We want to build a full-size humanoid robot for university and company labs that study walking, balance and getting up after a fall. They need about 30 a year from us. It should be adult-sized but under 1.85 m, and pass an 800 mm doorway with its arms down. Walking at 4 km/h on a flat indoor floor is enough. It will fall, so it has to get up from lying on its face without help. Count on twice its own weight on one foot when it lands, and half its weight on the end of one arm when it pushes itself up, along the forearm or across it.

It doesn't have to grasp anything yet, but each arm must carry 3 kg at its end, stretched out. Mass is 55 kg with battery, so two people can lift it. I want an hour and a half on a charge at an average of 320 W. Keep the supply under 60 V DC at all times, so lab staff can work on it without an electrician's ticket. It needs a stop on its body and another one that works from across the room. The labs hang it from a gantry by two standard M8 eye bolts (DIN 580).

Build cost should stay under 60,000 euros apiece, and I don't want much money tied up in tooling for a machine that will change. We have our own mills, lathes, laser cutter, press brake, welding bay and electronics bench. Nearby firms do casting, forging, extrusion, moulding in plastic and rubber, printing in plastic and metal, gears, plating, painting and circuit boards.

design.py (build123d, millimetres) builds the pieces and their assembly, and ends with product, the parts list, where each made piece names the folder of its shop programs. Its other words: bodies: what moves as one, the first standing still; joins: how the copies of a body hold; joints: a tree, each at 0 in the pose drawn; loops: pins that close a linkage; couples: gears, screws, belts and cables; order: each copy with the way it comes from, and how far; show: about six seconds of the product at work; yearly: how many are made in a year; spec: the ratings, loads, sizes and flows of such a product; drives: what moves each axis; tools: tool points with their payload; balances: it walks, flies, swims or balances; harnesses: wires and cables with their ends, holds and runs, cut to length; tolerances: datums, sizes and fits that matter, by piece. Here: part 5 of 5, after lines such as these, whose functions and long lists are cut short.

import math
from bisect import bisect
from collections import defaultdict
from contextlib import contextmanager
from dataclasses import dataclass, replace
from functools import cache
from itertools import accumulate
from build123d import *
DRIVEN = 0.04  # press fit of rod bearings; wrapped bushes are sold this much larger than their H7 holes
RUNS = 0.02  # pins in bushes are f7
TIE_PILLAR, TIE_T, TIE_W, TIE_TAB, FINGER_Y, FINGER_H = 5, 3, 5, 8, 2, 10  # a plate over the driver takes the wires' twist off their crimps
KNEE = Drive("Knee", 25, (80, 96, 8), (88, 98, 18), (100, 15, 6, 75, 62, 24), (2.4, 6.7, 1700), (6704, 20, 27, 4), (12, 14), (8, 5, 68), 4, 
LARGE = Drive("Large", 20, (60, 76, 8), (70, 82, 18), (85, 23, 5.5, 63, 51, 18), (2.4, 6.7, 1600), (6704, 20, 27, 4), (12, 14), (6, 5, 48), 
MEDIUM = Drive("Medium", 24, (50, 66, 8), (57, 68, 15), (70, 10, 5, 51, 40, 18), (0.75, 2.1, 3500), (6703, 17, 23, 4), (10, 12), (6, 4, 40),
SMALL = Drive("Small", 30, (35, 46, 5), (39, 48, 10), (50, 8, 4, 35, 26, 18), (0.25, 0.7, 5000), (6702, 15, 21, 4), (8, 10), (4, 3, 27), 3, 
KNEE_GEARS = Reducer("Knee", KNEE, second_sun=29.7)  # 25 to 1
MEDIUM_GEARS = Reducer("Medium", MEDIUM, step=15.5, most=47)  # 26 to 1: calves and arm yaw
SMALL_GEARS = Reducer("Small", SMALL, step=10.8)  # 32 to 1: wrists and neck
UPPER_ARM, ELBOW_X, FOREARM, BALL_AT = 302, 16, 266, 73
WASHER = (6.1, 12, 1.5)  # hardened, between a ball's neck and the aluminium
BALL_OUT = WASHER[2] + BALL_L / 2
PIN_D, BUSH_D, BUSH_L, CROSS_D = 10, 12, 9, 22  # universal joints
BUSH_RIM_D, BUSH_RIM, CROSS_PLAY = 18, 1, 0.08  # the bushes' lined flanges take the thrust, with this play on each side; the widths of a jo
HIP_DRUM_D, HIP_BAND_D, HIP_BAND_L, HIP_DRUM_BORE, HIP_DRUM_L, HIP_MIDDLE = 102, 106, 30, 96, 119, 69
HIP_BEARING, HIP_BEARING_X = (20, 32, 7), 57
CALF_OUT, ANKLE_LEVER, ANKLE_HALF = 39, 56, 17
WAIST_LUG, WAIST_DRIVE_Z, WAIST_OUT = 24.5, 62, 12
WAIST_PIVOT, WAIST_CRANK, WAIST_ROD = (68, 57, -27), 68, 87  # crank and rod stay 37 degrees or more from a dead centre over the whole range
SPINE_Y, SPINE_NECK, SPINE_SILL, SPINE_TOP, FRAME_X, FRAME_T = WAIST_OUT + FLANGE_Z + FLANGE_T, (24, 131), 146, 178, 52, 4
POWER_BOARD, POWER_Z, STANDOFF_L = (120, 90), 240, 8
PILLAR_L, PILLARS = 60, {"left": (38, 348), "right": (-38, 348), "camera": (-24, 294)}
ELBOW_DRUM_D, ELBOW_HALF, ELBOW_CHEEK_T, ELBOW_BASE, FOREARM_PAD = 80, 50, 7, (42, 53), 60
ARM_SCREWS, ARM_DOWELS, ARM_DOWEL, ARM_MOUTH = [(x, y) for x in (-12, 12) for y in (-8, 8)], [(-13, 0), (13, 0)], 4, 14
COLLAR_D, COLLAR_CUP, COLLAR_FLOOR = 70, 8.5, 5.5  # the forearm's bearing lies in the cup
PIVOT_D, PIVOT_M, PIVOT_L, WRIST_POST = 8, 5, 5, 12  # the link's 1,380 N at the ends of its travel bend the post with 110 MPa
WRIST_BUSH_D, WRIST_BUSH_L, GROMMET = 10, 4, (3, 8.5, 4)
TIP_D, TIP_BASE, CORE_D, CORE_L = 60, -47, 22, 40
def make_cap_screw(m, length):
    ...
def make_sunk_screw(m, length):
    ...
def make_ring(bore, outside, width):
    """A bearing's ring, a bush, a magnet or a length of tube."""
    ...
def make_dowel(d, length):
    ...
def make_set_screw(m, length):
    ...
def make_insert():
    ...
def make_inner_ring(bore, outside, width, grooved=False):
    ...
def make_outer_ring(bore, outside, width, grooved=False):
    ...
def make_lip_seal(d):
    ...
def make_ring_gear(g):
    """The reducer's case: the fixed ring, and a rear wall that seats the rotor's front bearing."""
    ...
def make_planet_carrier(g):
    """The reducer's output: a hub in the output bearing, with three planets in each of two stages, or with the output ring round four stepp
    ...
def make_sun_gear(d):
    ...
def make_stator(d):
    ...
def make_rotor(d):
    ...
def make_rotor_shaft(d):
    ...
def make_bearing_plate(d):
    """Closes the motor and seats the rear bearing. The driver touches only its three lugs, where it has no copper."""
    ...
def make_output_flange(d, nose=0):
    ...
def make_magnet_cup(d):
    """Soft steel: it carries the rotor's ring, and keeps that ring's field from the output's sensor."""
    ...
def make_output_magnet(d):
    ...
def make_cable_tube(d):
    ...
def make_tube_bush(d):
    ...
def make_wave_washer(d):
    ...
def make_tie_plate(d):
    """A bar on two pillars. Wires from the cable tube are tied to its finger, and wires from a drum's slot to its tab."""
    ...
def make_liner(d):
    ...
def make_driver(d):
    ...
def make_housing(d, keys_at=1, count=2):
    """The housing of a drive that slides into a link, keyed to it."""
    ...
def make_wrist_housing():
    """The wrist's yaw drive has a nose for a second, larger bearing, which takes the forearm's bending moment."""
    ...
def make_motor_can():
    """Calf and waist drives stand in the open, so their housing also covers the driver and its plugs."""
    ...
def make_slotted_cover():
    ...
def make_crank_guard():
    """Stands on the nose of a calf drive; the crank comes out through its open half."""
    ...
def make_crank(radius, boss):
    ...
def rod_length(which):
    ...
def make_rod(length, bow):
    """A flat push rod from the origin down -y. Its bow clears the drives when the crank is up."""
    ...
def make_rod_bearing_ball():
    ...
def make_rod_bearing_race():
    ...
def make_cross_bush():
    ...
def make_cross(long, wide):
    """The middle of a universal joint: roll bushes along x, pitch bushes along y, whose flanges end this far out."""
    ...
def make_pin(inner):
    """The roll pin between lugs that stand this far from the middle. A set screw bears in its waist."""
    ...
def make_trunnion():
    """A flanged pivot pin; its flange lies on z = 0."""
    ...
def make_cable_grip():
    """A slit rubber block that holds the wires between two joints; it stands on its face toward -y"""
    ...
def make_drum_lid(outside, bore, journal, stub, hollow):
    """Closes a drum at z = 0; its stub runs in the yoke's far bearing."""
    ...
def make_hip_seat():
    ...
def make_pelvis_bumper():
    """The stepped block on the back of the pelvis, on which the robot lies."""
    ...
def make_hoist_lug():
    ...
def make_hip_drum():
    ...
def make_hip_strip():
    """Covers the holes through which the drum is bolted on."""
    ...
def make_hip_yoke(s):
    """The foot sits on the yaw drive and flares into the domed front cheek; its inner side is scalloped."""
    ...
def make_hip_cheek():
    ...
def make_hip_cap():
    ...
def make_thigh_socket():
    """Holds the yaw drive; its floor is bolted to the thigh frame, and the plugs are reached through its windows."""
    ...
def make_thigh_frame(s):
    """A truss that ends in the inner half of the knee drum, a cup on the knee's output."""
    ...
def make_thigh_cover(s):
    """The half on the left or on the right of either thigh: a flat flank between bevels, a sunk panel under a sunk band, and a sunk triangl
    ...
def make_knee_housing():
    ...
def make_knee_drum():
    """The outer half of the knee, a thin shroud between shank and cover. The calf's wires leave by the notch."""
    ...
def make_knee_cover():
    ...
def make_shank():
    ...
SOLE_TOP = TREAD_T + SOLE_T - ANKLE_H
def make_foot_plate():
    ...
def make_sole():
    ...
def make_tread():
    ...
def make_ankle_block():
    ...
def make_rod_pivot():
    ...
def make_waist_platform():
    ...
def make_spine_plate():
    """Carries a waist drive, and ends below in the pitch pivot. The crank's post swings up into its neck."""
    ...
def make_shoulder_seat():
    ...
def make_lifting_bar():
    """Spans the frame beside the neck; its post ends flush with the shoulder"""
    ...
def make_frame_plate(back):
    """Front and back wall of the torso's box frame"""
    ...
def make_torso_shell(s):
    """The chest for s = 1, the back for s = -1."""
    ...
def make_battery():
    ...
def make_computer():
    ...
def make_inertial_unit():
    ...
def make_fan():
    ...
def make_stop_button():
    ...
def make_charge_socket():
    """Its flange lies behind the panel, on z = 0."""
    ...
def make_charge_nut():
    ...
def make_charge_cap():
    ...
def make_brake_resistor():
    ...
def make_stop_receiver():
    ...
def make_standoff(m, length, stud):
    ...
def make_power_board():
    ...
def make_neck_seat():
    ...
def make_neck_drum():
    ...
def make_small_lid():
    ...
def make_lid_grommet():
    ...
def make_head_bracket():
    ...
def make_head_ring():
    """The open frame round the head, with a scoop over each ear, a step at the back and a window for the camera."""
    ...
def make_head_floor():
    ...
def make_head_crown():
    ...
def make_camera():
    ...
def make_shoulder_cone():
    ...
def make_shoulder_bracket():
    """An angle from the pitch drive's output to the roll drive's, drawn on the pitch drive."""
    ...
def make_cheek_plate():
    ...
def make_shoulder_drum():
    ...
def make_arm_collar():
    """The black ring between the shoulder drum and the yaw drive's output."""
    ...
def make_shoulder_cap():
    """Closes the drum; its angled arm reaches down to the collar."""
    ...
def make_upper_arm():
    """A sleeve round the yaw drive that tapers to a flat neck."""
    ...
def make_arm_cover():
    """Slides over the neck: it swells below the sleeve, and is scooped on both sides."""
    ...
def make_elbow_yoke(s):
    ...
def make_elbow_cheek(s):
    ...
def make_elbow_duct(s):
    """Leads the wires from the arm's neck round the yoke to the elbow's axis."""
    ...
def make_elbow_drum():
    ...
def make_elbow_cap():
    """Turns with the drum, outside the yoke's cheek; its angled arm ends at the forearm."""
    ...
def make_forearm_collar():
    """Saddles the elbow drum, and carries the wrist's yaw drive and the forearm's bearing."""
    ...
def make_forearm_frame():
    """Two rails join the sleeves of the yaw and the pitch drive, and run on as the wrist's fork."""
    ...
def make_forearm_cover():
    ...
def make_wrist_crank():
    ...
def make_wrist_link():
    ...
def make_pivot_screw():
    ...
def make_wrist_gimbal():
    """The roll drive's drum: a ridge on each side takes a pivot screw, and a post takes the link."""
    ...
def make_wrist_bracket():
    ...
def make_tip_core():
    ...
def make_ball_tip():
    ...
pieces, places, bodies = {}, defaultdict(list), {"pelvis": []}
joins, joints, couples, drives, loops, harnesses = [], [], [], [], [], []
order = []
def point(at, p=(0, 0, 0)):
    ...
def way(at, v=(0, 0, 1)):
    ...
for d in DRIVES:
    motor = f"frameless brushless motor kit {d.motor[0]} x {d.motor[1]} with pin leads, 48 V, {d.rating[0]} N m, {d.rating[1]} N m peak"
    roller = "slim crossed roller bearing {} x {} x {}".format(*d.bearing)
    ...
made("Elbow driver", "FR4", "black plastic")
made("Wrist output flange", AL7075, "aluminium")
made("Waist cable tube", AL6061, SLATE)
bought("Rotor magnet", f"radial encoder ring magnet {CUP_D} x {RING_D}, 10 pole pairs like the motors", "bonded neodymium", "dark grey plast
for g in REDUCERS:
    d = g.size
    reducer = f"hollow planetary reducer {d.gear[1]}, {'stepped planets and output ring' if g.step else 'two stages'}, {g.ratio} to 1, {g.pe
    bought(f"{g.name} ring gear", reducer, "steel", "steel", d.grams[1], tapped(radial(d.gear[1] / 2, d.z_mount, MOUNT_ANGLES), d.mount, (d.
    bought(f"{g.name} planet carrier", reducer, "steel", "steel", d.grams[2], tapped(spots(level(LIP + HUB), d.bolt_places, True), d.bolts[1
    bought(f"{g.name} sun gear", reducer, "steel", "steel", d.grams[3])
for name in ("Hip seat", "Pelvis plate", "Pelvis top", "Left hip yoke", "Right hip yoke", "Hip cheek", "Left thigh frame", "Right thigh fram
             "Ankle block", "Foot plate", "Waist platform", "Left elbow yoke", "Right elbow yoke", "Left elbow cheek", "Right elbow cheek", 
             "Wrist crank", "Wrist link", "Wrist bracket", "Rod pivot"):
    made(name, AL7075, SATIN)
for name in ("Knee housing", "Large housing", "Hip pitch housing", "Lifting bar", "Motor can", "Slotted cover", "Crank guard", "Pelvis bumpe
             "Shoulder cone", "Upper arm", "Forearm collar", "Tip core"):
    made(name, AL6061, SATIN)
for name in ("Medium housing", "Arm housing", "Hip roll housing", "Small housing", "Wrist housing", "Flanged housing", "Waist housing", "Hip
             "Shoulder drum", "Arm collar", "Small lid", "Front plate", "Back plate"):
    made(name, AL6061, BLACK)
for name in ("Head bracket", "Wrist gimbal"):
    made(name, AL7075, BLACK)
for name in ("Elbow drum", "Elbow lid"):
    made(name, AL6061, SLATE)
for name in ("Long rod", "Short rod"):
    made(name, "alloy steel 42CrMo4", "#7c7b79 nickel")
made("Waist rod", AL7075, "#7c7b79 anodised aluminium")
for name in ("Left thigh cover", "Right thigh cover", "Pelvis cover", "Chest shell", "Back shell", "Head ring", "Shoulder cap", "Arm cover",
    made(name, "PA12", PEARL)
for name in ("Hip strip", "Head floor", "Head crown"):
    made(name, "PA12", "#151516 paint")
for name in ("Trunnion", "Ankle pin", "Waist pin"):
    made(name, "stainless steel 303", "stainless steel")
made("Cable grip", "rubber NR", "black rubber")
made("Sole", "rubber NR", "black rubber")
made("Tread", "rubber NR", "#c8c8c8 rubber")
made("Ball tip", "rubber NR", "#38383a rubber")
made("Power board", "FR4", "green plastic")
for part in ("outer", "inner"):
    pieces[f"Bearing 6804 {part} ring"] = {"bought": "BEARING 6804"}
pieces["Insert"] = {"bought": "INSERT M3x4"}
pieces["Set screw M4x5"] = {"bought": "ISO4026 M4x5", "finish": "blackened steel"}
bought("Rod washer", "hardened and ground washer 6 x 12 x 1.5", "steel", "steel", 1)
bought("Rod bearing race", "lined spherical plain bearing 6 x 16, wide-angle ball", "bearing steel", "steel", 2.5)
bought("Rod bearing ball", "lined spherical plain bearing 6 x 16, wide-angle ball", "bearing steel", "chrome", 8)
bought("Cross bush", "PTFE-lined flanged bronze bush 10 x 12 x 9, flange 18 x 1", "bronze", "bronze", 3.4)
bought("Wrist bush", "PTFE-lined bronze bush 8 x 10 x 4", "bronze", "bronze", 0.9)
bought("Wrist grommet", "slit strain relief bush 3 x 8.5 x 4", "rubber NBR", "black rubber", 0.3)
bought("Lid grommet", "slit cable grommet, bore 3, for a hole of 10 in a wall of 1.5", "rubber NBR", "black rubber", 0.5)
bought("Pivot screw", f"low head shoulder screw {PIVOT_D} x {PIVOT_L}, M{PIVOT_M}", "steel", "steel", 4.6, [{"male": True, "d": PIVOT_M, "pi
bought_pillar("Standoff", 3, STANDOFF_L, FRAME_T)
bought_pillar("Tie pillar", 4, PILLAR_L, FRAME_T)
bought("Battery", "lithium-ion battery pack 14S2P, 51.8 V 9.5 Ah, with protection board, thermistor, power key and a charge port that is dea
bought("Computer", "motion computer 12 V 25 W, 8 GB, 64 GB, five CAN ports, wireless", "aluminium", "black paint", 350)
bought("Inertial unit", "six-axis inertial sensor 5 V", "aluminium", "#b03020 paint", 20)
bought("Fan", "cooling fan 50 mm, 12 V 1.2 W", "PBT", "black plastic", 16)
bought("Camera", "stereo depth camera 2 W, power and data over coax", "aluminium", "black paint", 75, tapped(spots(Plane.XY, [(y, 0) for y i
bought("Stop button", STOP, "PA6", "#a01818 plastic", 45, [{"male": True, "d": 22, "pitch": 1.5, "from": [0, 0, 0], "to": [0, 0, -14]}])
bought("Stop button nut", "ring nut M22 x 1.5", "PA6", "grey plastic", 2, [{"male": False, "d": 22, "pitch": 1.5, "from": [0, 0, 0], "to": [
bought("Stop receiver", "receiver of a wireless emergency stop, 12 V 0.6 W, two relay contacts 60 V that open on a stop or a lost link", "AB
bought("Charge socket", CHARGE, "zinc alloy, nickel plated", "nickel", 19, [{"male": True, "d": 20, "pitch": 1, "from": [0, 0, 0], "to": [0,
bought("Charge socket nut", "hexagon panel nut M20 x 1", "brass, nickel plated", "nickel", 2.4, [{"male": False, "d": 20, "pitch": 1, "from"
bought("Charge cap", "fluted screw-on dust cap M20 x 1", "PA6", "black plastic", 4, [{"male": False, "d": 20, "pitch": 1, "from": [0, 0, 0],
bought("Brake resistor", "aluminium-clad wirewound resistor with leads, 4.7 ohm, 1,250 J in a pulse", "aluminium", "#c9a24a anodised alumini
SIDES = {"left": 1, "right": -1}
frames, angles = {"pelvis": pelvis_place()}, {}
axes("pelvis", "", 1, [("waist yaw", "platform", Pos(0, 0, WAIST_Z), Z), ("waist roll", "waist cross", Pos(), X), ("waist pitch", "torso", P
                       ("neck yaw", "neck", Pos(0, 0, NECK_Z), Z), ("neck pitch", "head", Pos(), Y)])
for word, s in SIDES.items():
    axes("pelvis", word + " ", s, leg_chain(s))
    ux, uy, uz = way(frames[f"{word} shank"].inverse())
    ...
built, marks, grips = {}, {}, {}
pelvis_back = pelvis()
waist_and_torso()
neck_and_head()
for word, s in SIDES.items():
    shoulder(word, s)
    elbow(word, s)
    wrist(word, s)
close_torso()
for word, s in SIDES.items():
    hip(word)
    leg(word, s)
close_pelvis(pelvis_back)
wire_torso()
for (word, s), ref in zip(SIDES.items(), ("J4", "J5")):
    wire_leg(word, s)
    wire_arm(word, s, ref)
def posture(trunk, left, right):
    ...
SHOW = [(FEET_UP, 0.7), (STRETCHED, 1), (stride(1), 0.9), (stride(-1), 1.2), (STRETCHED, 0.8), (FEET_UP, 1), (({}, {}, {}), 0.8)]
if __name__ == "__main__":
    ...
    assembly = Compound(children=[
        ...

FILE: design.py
        *[at * make_sun_gear(LARGE) for at in places["Large sun gear"]],  # Large sun gear
        *[at * make_sun_gear(LARGE) for at in places["Slow large sun gear"]],  # Slow large sun gear
        *[at * make_rotor(LARGE) for at in places["Large rotor"]],  # Large rotor
        *[at * make_bearing_plate(LARGE) for at in places["Large bearing plate"]],  # Large bearing plate
        *[at * make_magnet_cup(LARGE) for at in places["Magnet cup 20"]],  # Magnet cup 20
        *[at * make_liner(LARGE) for at in places["Liner 14"]],  # Liner 14
        *[at * make_output_magnet(LARGE) for at in places["Output magnet 14"]],  # Output magnet 14
        *[at * make_driver(LARGE) for at in places["Large driver"]],  # Large driver
        *[at * make_hip_seat() for at in places["Hip seat"]],  # Hip seat
        *[at * make_waist_platform() for at in places["Waist platform"]],  # Waist platform
        *[at * make_cross(WAIST_LUG, SPINE_Y - CROSS_PLAY) for at in places["Waist cross"]],  # Waist cross
        *[at * make_cross_bush() for at in places["Cross bush"]],  # Cross bush
        *[at * make_pin(WAIST_LUG + CROSS_PLAY) for at in places["Waist pin"]],  # Waist pin
        *[at * make_motor_can() for at in places["Motor can"]],  # Motor can
        *[at * make_spine_plate() for at in places["Spine plate"]],  # Spine plate
        *[at * make_cable_grip() for at in places["Cable grip"]],  # Cable grip
        *[at * make_crank(WAIST_CRANK, WAIST_PIVOT[1] - BALL_OUT - WAIST_OUT) for at in places["Waist crank"]],  # Waist crank
        *[at * make_rod(WAIST_ROD, 0) for at in places["Waist rod"]],  # Waist rod
        *[at * make_rod_bearing_race() for at in places["Rod bearing race"]],  # Rod bearing race
        *[at * make_rod_bearing_ball() for at in places["Rod bearing ball"]],  # Rod bearing ball
        *[at * make_ring(*WASHER) for at in places["Rod washer"]],  # Rod washer
        *[at * make_trunnion() for at in places["Trunnion"]],  # Trunnion
        *[at * make_frame_plate(True) for at in places["Back plate"]],  # Back plate
        *[at * make_shoulder_seat() for at in places["Shoulder seat"]],  # Shoulder seat
        *[at * make_neck_seat() for at in places["Neck seat"]],  # Neck seat
        *[at * make_lifting_bar() for at in places["Lifting bar"]],  # Lifting bar
        *[at * make_standoff(3, STANDOFF_L, FRAME_T) for at in places["Standoff"]],  # Standoff
        *[at * make_standoff(2, TIE_PILLAR, 6) for at in places["Standoff M2"]],  # Standoff M2
        *[at * make_standoff(2.5, TIE_PILLAR, 6) for at in places["Standoff M2.5"]],  # Standoff M2.5
        *[at * make_standoff(4, PILLAR_L, FRAME_T) for at in places["Tie pillar"]],  # Tie pillar
        *[at * make_stop_receiver() for at in places["Stop receiver"]],  # Stop receiver
        *[at * make_power_board() for at in places["Power board"]],  # Power board
        *[at * make_inertial_unit() for at in places["Inertial unit"]],  # Inertial unit
        *[at * make_brake_resistor() for at in places["Brake resistor"]],  # Brake resistor
        *[at * make_battery() for at in places["Battery"]],  # Battery
        *[at * make_housing(SMALL) for at in places["Small housing"]],  # Small housing
        *[at * make_wrist_housing() for at in places["Wrist housing"]],  # Wrist housing
        *[at * make_outer_ring(*SMALL.bearing) for at in places["Small output bearing outer ring"]],  # Small output bearing outer ring
        *[at * make_inner_ring(*SMALL.bearing) for at in places["Small output bearing inner ring"]],  # Small output bearing inner ring
        *[at * make_lip_seal(SMALL) for at in places["Small lip seal"]],  # Small lip seal
        *[at * make_planet_carrier(SMALL_GEARS) for at in places["Small planet carrier"]],  # Small planet carrier
        *[at * make_output_flange(SMALL) for at in places["Small output flange"]],  # Small output flange
        *[at * make_output_flange(SMALL, COLLAR_CUP) for at in places["Wrist output flange"]],  # Wrist output flange
        *[at * make_cable_tube(SMALL) for at in places["Small cable tube"]],  # Small cable tube
        *[at * make_tube_bush(SMALL) for at in places["Tube bush 10"]],  # Tube bush 10
        *[at * make_wave_washer(SMALL) for at in places["Wave washer 21"]],  # Wave washer 21
        *[at * make_tie_plate(SMALL) for at in places["Small tie plate"]],  # Small tie plate
        *[at * make_ring_gear(SMALL_GEARS) for at in places["Small ring gear"]],  # Small ring gear
        *[at * make_outer_ring(*SMALL.ball[1:], grooved=True) for at in places["Bearing 6702 outer ring"]],  # Bearing 6702 outer ring
        *[at * make_inner_ring(*SMALL.ball[1:], grooved=True) for at in places["Bearing 6702 inner ring"]],  # Bearing 6702 inner ring
        *[at * make_stator(SMALL) for at in places["Small stator"]],  # Small stator
        *[at * make_rotor_shaft(SMALL) for at in places["Small rotor shaft"]],  # Small rotor shaft
        *[at * make_sun_gear(SMALL) for at in places["Small sun gear"]],  # Small sun gear
        *[at * make_rotor(SMALL) for at in places["Small rotor"]],  # Small rotor
        *[at * make_bearing_plate(SMALL) for at in places["Small bearing plate"]],  # Small bearing plate
        *[at * make_magnet_cup(SMALL) for at in places["Magnet cup 15"]],  # Magnet cup 15
        *[at * make_liner(SMALL) for at in places["Liner 10"]],  # Liner 10
        *[at * make_output_magnet(SMALL) for at in places["Output magnet 10"]],  # Output magnet 10
        *[at * make_driver(SMALL) for at in places["Small driver"]],  # Small driver
        *[at * make_neck_drum() for at in places["Neck drum"]],  # Neck drum
        *[at * make_small_lid() for at in places["Small lid"]],  # Small lid
        *[at * make_lid_grommet() for at in places["Lid grommet"]],  # Lid grommet
        *[at * make_head_crown() for at in places["Head crown"]],  # Head crown
        *[at * make_insert() for at in places["Insert"]],  # Insert
        *[at * make_head_bracket() for at in places["Head bracket"]],  # Head bracket
        *[at * make_head_floor() for at in places["Head floor"]],  # Head floor
        *[at * make_head_ring() for at in places["Head ring"]],  # Head ring
        *[at * make_camera() for at in places["Camera"]],  # Camera
        *[at * make_planet_carrier(MEDIUM_GEARS) for at in places["Medium planet carrier"]],  # Medium planet carrier
        *[at * make_ring_gear(MEDIUM_GEARS) for at in places["Medium ring gear"]],  # Medium ring gear
        *[at * make_sun_gear(MEDIUM) for at in places["Medium sun gear"]],  # Medium sun gear
        *[at * make_shoulder_cone() for at in places["Shoulder cone"]],  # Shoulder cone
        *[at * make_shoulder_bracket() for at in places["Shoulder bracket"]],  # Shoulder bracket
        *[at * make_housing(MEDIUM) for at in places["Medium housing"]],  # Medium housing
        *[at * make_housing(MEDIUM, ARM_MOUTH) for at in places["Arm housing"]],  # Arm housing
        *[at * make_shoulder_drum() for at in places["Shoulder drum"]],  # Shoulder drum
        *[at * make_arm_collar() for at in places["Arm collar"]],  # Arm collar
        *[at * make_cheek_plate() for at in places["Cheek plate"]],  # Cheek plate
        *[at * make_shoulder_cap() for at in places["Shoulder cap"]],  # Shoulder cap
        *[at * make_upper_arm() for at in places["Upper arm"]],  # Upper arm
        *[at * make_arm_cover() for at in places["Arm cover"]],  # Arm cover
        *[at * make_elbow_yoke(1) for at in places["Left elbow yoke"]],  # Left elbow yoke
        *[at * make_elbow_drum() for at in places["Elbow drum"]],  # Elbow drum
        *[at * make_forearm_collar() for at in places["Forearm collar"]],  # Forearm collar
        *[at * make_drum_lid(ELBOW_DRUM_D, MEDIUM.case, LARGE.ball[1], (4, 12), 0) for at in places["Elbow lid"]],  # Elbow lid
        *[at * make_elbow_cheek(1) for at in places["Left elbow cheek"]],  # Left elbow cheek
        *[at * make_elbow_cap() for at in places["Elbow cap"]],  # Elbow cap
        *[at * make_elbow_duct(1) for at in places["Left elbow duct"]],  # Left elbow duct
        *[at * make_forearm_frame() for at in places["Forearm frame"]],  # Forearm frame
        *[at * make_ring(PIVOT_D + RUNS, WRIST_BUSH_D + DRIVEN, WRIST_BUSH_L) for at in places["Wrist bush"]],  # Wrist bush
        *[at * make_ring(*GROMMET) for at in places["Wrist grommet"]],  # Wrist grommet
        *[at * make_wrist_gimbal() for at in places["Wrist gimbal"]],  # Wrist gimbal
        *[at * make_pivot_screw() for at in places["Pivot screw"]],  # Pivot screw
        *[at * make_forearm_cover() for at in places["Forearm cover"]],  # Forearm cover
        *[at * make_wrist_crank() for at in places["Wrist crank"]],  # Wrist crank
        *[at * make_wrist_link() for at in places["Wrist link"]],  # Wrist link
        *[at * make_wrist_bracket() for at in places["Wrist bracket"]],  # Wrist bracket
        *[at * make_tip_core() for at in places["Tip core"]],  # Tip core
        *[at * make_ball_tip() for at in places["Ball tip"]],  # Ball tip
        *[at * make_elbow_yoke(-1) for at in places["Right elbow yoke"]],  # Right elbow yoke
        *[at * make_elbow_cheek(-1) for at in places["Right elbow cheek"]],  # Right elbow cheek
        *[at * make_elbow_duct(-1) for at in places["Right elbow duct"]],  # Right elbow duct
        *[at * make_frame_plate(False) for at in places["Front plate"]],  # Front plate
        *[at * make_computer() for at in places["Computer"]],  # Computer
        *[at * make_fan() for at in places["Fan"]],  # Fan
        *[at * make_slotted_cover() for at in places["Slotted cover"]],  # Slotted cover
        *[at * make_torso_shell(1) for at in places["Chest shell"]],  # Chest shell
        *[at * make_torso_shell(-1) for at in places["Back shell"]],  # Back shell
        *[at * make_stop_button() for at in places["Stop button"]],  # Stop button
        *[at * make_ring(22, 29, 6) for at in places["Stop button nut"]],  # Stop button nut
        *[at * make_charge_socket() for at in places["Charge socket"]],  # Charge socket
        *[at * make_charge_nut() for at in places["Charge socket nut"]],  # Charge socket nut
        *[at * make_charge_cap() for at in places["Charge cap"]],  # Charge cap
        *[at * make_hip_drum() for at in places["Hip drum"]],  # Hip drum
        *[at * make_hip_strip() for at in places["Hip strip"]],  # Hip strip
        *[at * make_drum_lid(HIP_DRUM_D, HIP_DRUM_BORE, HIP_BEARING[0], (7, 14), 14) for at in places["Hip lid"]],  # Hip lid
        *[at * make_hip_yoke(1) for at in places["Left hip yoke"]],  # Left hip yoke
        *[at * make_outer_ring(*HIP_BEARING, grooved=True) for at in places["Bearing 6804 outer ring"]],  # Bearing 6804 outer ring
        *[at * make_inner_ring(*HIP_BEARING, grooved=True) for at in places["Bearing 6804 inner ring"]],  # Bearing 6804 inner ring
        *[at * make_hip_cheek() for at in places["Hip cheek"]],  # Hip cheek
        *[at * make_hip_cap() for at in places["Hip cap"]],  # Hip cap
        *[at * make_knee_housing() for at in places["Knee housing"]],  # Knee housing
        *[at * make_outer_ring(*KNEE.bearing) for at in places["Knee output bearing outer ring"]],  # Knee output bearing outer ring
        *[at * make_inner_ring(*KNEE.bearing) for at in places["Knee output bearing inner ring"]],  # Knee output bearing inner ring
        *[at * make_lip_seal(KNEE) for at in places["Knee lip seal"]],  # Knee lip seal
        *[at * make_planet_carrier(KNEE_GEARS) for at in places["Knee planet carrier"]],  # Knee planet carrier
        *[at * make_output_flange(KNEE) for at in places["Knee output flange"]],  # Knee output flange
        *[at * make_cable_tube(KNEE) for at in places["Knee cable tube"]],  # Knee cable tube
        *[at * make_tie_plate(KNEE) for at in places["Knee tie plate"]],  # Knee tie plate
        *[at * make_ring_gear(KNEE_GEARS) for at in places["Knee ring gear"]],  # Knee ring gear
        *[at * make_stator(KNEE) for at in places["Knee stator"]],  # Knee stator
        *[at * make_rotor_shaft(KNEE) for at in places["Knee rotor shaft"]],  # Knee rotor shaft
        *[at * make_sun_gear(KNEE) for at in places["Knee sun gear"]],  # Knee sun gear
        *[at * make_rotor(KNEE) for at in places["Knee rotor"]],  # Knee rotor
        *[at * make_bearing_plate(KNEE) for at in places["Knee bearing plate"]],  # Knee bearing plate
        *[at * make_driver(KNEE) for at in places["Knee driver"]],  # Knee driver
        *[at * make_shank() for at in places["Shank"]],  # Shank
        *[at * make_cross(CROSS_D / 2, ANKLE_HALF) for at in places["Ankle cross"]],  # Ankle cross
        *[at * make_foot_plate() for at in places["Foot plate"]],  # Foot plate
        *[at * make_ankle_block() for at in places["Ankle block"]],  # Ankle block
        *[at * make_sole() for at in places["Sole"]],  # Sole
        *[at * make_tread() for at in places["Tread"]],  # Tread
        *[at * make_rod_pivot() for at in places["Rod pivot"]],  # Rod pivot
        *[at * make_pin(CROSS_D / 2 + CROSS_PLAY) for at in places["Ankle pin"]],  # Ankle pin
        *[at * make_crank(ANKLE_LEVER, 0) for at in places["Ankle crank"]],  # Ankle crank
        *[at * make_rod(rod_length("upper"), 18) for at in places["Long rod"]],  # Long rod
        *[at * make_rod(rod_length("lower"), 22) for at in places["Short rod"]],  # Short rod
        *[at * make_crank_guard() for at in places["Crank guard"]],  # Crank guard
        *[at * make_knee_drum() for at in places["Knee drum"]],  # Knee drum
        *[at * make_knee_cover() for at in places["Knee cover"]],  # Knee cover
        *[at * make_thigh_frame(1) for at in places["Left thigh frame"]],  # Left thigh frame
        *[at * make_thigh_socket() for at in places["Thigh socket"]],  # Thigh socket
        *[at * make_thigh_cover(1) for at in places["Left thigh cover"]],  # Left thigh cover
        *[at * make_thigh_cover(-1) for at in places["Right thigh cover"]],  # Right thigh cover
        *[at * make_hip_yoke(-1) for at in places["Right hip yoke"]],  # Right hip yoke
        *[at * make_thigh_frame(-1) for at in places["Right thigh frame"]],  # Right thigh frame
        *[at * make_pelvis_bumper() for at in places["Pelvis bumper"]],  # Pelvis bumper
        *[at * make_hoist_lug() for at in places["Hoist lug"]],  # Hoist lug
        *[at * make_set_screw(4, 5) for at in places["Set screw M4x5"]],  # Set screw M4x5
        *[at * make_cap_screw(2, 6) for at in places["Cap screw M2x6"]],  # Cap screw M2x6
        *[at * make_cap_screw(2.5, 6) for at in places["Cap screw M2.5x6"]],  # Cap screw M2.5x6
        *[at * make_cap_screw(2.5, 8) for at in places["Cap screw M2.5x8"]],  # Cap screw M2.5x8
        *[at * make_cap_screw(3, 5) for at in places["Cap screw M3x5"]],  # Cap screw M3x5
        *[at * make_cap_screw(3, 6) for at in places["Cap screw M3x6"]],  # Cap screw M3x6
        *[at * make_cap_screw(3, 8) for at in places["Cap screw M3x8"]],  # Cap screw M3x8
        *[at * make_cap_screw(3, 10) for at in places["Cap screw M3x10"]],  # Cap screw M3x10
        *[at * make_cap_screw(3, 12) for at in places["Cap screw M3x12"]],  # Cap screw M3x12
        *[at * make_cap_screw(3, 14) for at in places["Cap screw M3x14"]],  # Cap screw M3x14
        *[at * make_cap_screw(3, 16) for at in places["Cap screw M3x16"]],  # Cap screw M3x16
        *[at * make_cap_screw(3, 22) for at in places["Cap screw M3x22"]],  # Cap screw M3x22
        *[at * make_cap_screw(3, 30) for at in places["Cap screw M3x30"]],  # Cap screw M3x30
        *[at * make_cap_screw(4, 8) for at in places["Cap screw M4x8"]],  # Cap screw M4x8
        *[at * make_cap_screw(4, 10) for at in places["Cap screw M4x10"]],  # Cap screw M4x10
        *[at * make_cap_screw(4, 12) for at in places["Cap screw M4x12"]],  # Cap screw M4x12
        *[at * make_cap_screw(4, 16) for at in places["Cap screw M4x16"]],  # Cap screw M4x16
        *[at * make_cap_screw(4, 18) for at in places["Cap screw M4x18"]],  # Cap screw M4x18
        *[at * make_cap_screw(4, 22) for at in places["Cap screw M4x22"]],  # Cap screw M4x22
        *[at * make_cap_screw(4, 30) for at in places["Cap screw M4x30"]],  # Cap screw M4x30
        *[at * make_cap_screw(4, 55) for at in places["Cap screw M4x55"]],  # Cap screw M4x55
        *[at * make_cap_screw(5, 12) for at in places["Cap screw M5x12"]],  # Cap screw M5x12
        *[at * make_cap_screw(5, 16) for at in places["Cap screw M5x16"]],  # Cap screw M5x16
        *[at * make_cap_screw(5, 18) for at in places["Cap screw M5x18"]],  # Cap screw M5x18
        *[at * make_cap_screw(5, 20) for at in places["Cap screw M5x20"]],  # Cap screw M5x20
        *[at * make_cap_screw(5, 22) for at in places["Cap screw M5x22"]],  # Cap screw M5x22
        *[at * make_cap_screw(5, 25) for at in places["Cap screw M5x25"]],  # Cap screw M5x25
        *[at * make_cap_screw(6, 22) for at in places["Cap screw M6x22"]],  # Cap screw M6x22
        *[at * make_cap_screw(6, 25) for at in places["Cap screw M6x25"]],  # Cap screw M6x25

        *[at * make_dowel(3, 12) for at in places["Dowel 3x12"]],  # Dowel 3x12
        *[at * make_dowel(3, 26) for at in places["Dowel 3x26"]],  # Dowel 3x26
        *[at * make_dowel(4, 10) for at in places["Dowel 4x10"]],  # Dowel 4x10
        *[at * make_dowel(4, 12) for at in places["Dowel 4x12"]],  # Dowel 4x12
        *[at * make_dowel(4, 14) for at in places["Dowel 4x14"]],  # Dowel 4x14
        *[at * make_dowel(4, 22) for at in places["Dowel 4x22"]],  # Dowel 4x22
        *[at * make_dowel(5, 12) for at in places["Dowel 5x12"]],  # Dowel 5x12
        *[at * make_dowel(6, 14) for at in places["Dowel 6x14"]],  # Dowel 6x14
        *[at * make_dowel(6, 16) for at in places["Dowel 6x16"]],  # Dowel 6x16
        *[at * make_dowel(6, 24) for at in places["Dowel 6x24"]],  # Dowel 6x24
        *[at * make_sunk_screw(2.5, 5) for at in places["Sunk screw M2.5x5"]],  # Sunk screw M2.5x5
        *[at * make_sunk_screw(3, 6) for at in places["Sunk screw M3x6"]],  # Sunk screw M3x6
        *[at * make_sunk_screw(3, 8) for at in places["Sunk screw M3x8"]],  # Sunk screw M3x8
        *[at * make_sunk_screw(3, 10) for at in places["Sunk screw M3x10"]],  # Sunk screw M3x10
        *[at * make_sunk_screw(3, 12) for at in places["Sunk screw M3x12"]],  # Sunk screw M3x12
        *[at * make_sunk_screw(4, 8) for at in places["Sunk screw M4x8"]],  # Sunk screw M4x8
        *[at * make_sunk_screw(4, 10) for at in places["Sunk screw M4x10"]],  # Sunk screw M4x10
        *[at * make_sunk_screw(5, 12) for at in places["Sunk screw M5x12"]],  # Sunk screw M5x12
        *[at * make_sunk_screw(6, 16) for at in places["Sunk screw M6x16"]],  # Sunk screw M6x16
    ])

product = {
    "name": "Full-size humanoid robot",
    "yearly": 30,
    "pieces": pieces, "bodies": bodies, "joins": joins, "joints": joints, "loops": loops, "couples": couples, "drives": drives, "harnesses": harnesses, "order": order,
    "tools": [{"on": marks[f"{word} hand"], "at": point(frames[f"{word} hand"], (0, 0, -BALL_AT)), "payload_kg": 3} for word in SIDES],
    "balances": True,
    # The torso's plates are laser-cut, so their dowel holes are reamed through both pieces, with the bare frame screwed up; each set stays together.
    "tolerances": {"together": [["Shoulder seat", "Back plate"], ["Shoulder seat", "Front plate"]]},
    "show": [{"move": posture(*stance), "seconds": seconds} for stance, seconds in SHOW],
    "spec": {"grams": 55000, "volts": 51.8, "watts": 320, "run_hours": 1.5,
             "loads": [{"on": "Foot plate-1", "newtons": 1100, "way": way(frames["left foot"]), "at": point(frames["left foot"], (50, 0, SOLE_TOP))},
                       {"on": "Tip core-1", "newtons": 270, "way": way(frames["left hand"]), "at": point(frames["left hand"], (0, 0, TIP_BASE - CORE_L))},
                       {"on": "Tip core-2", "newtons": 270, "way": [0, 0, 1], "at": point(frames["right hand"], (0, 0, -BALL_AT))}]},
}
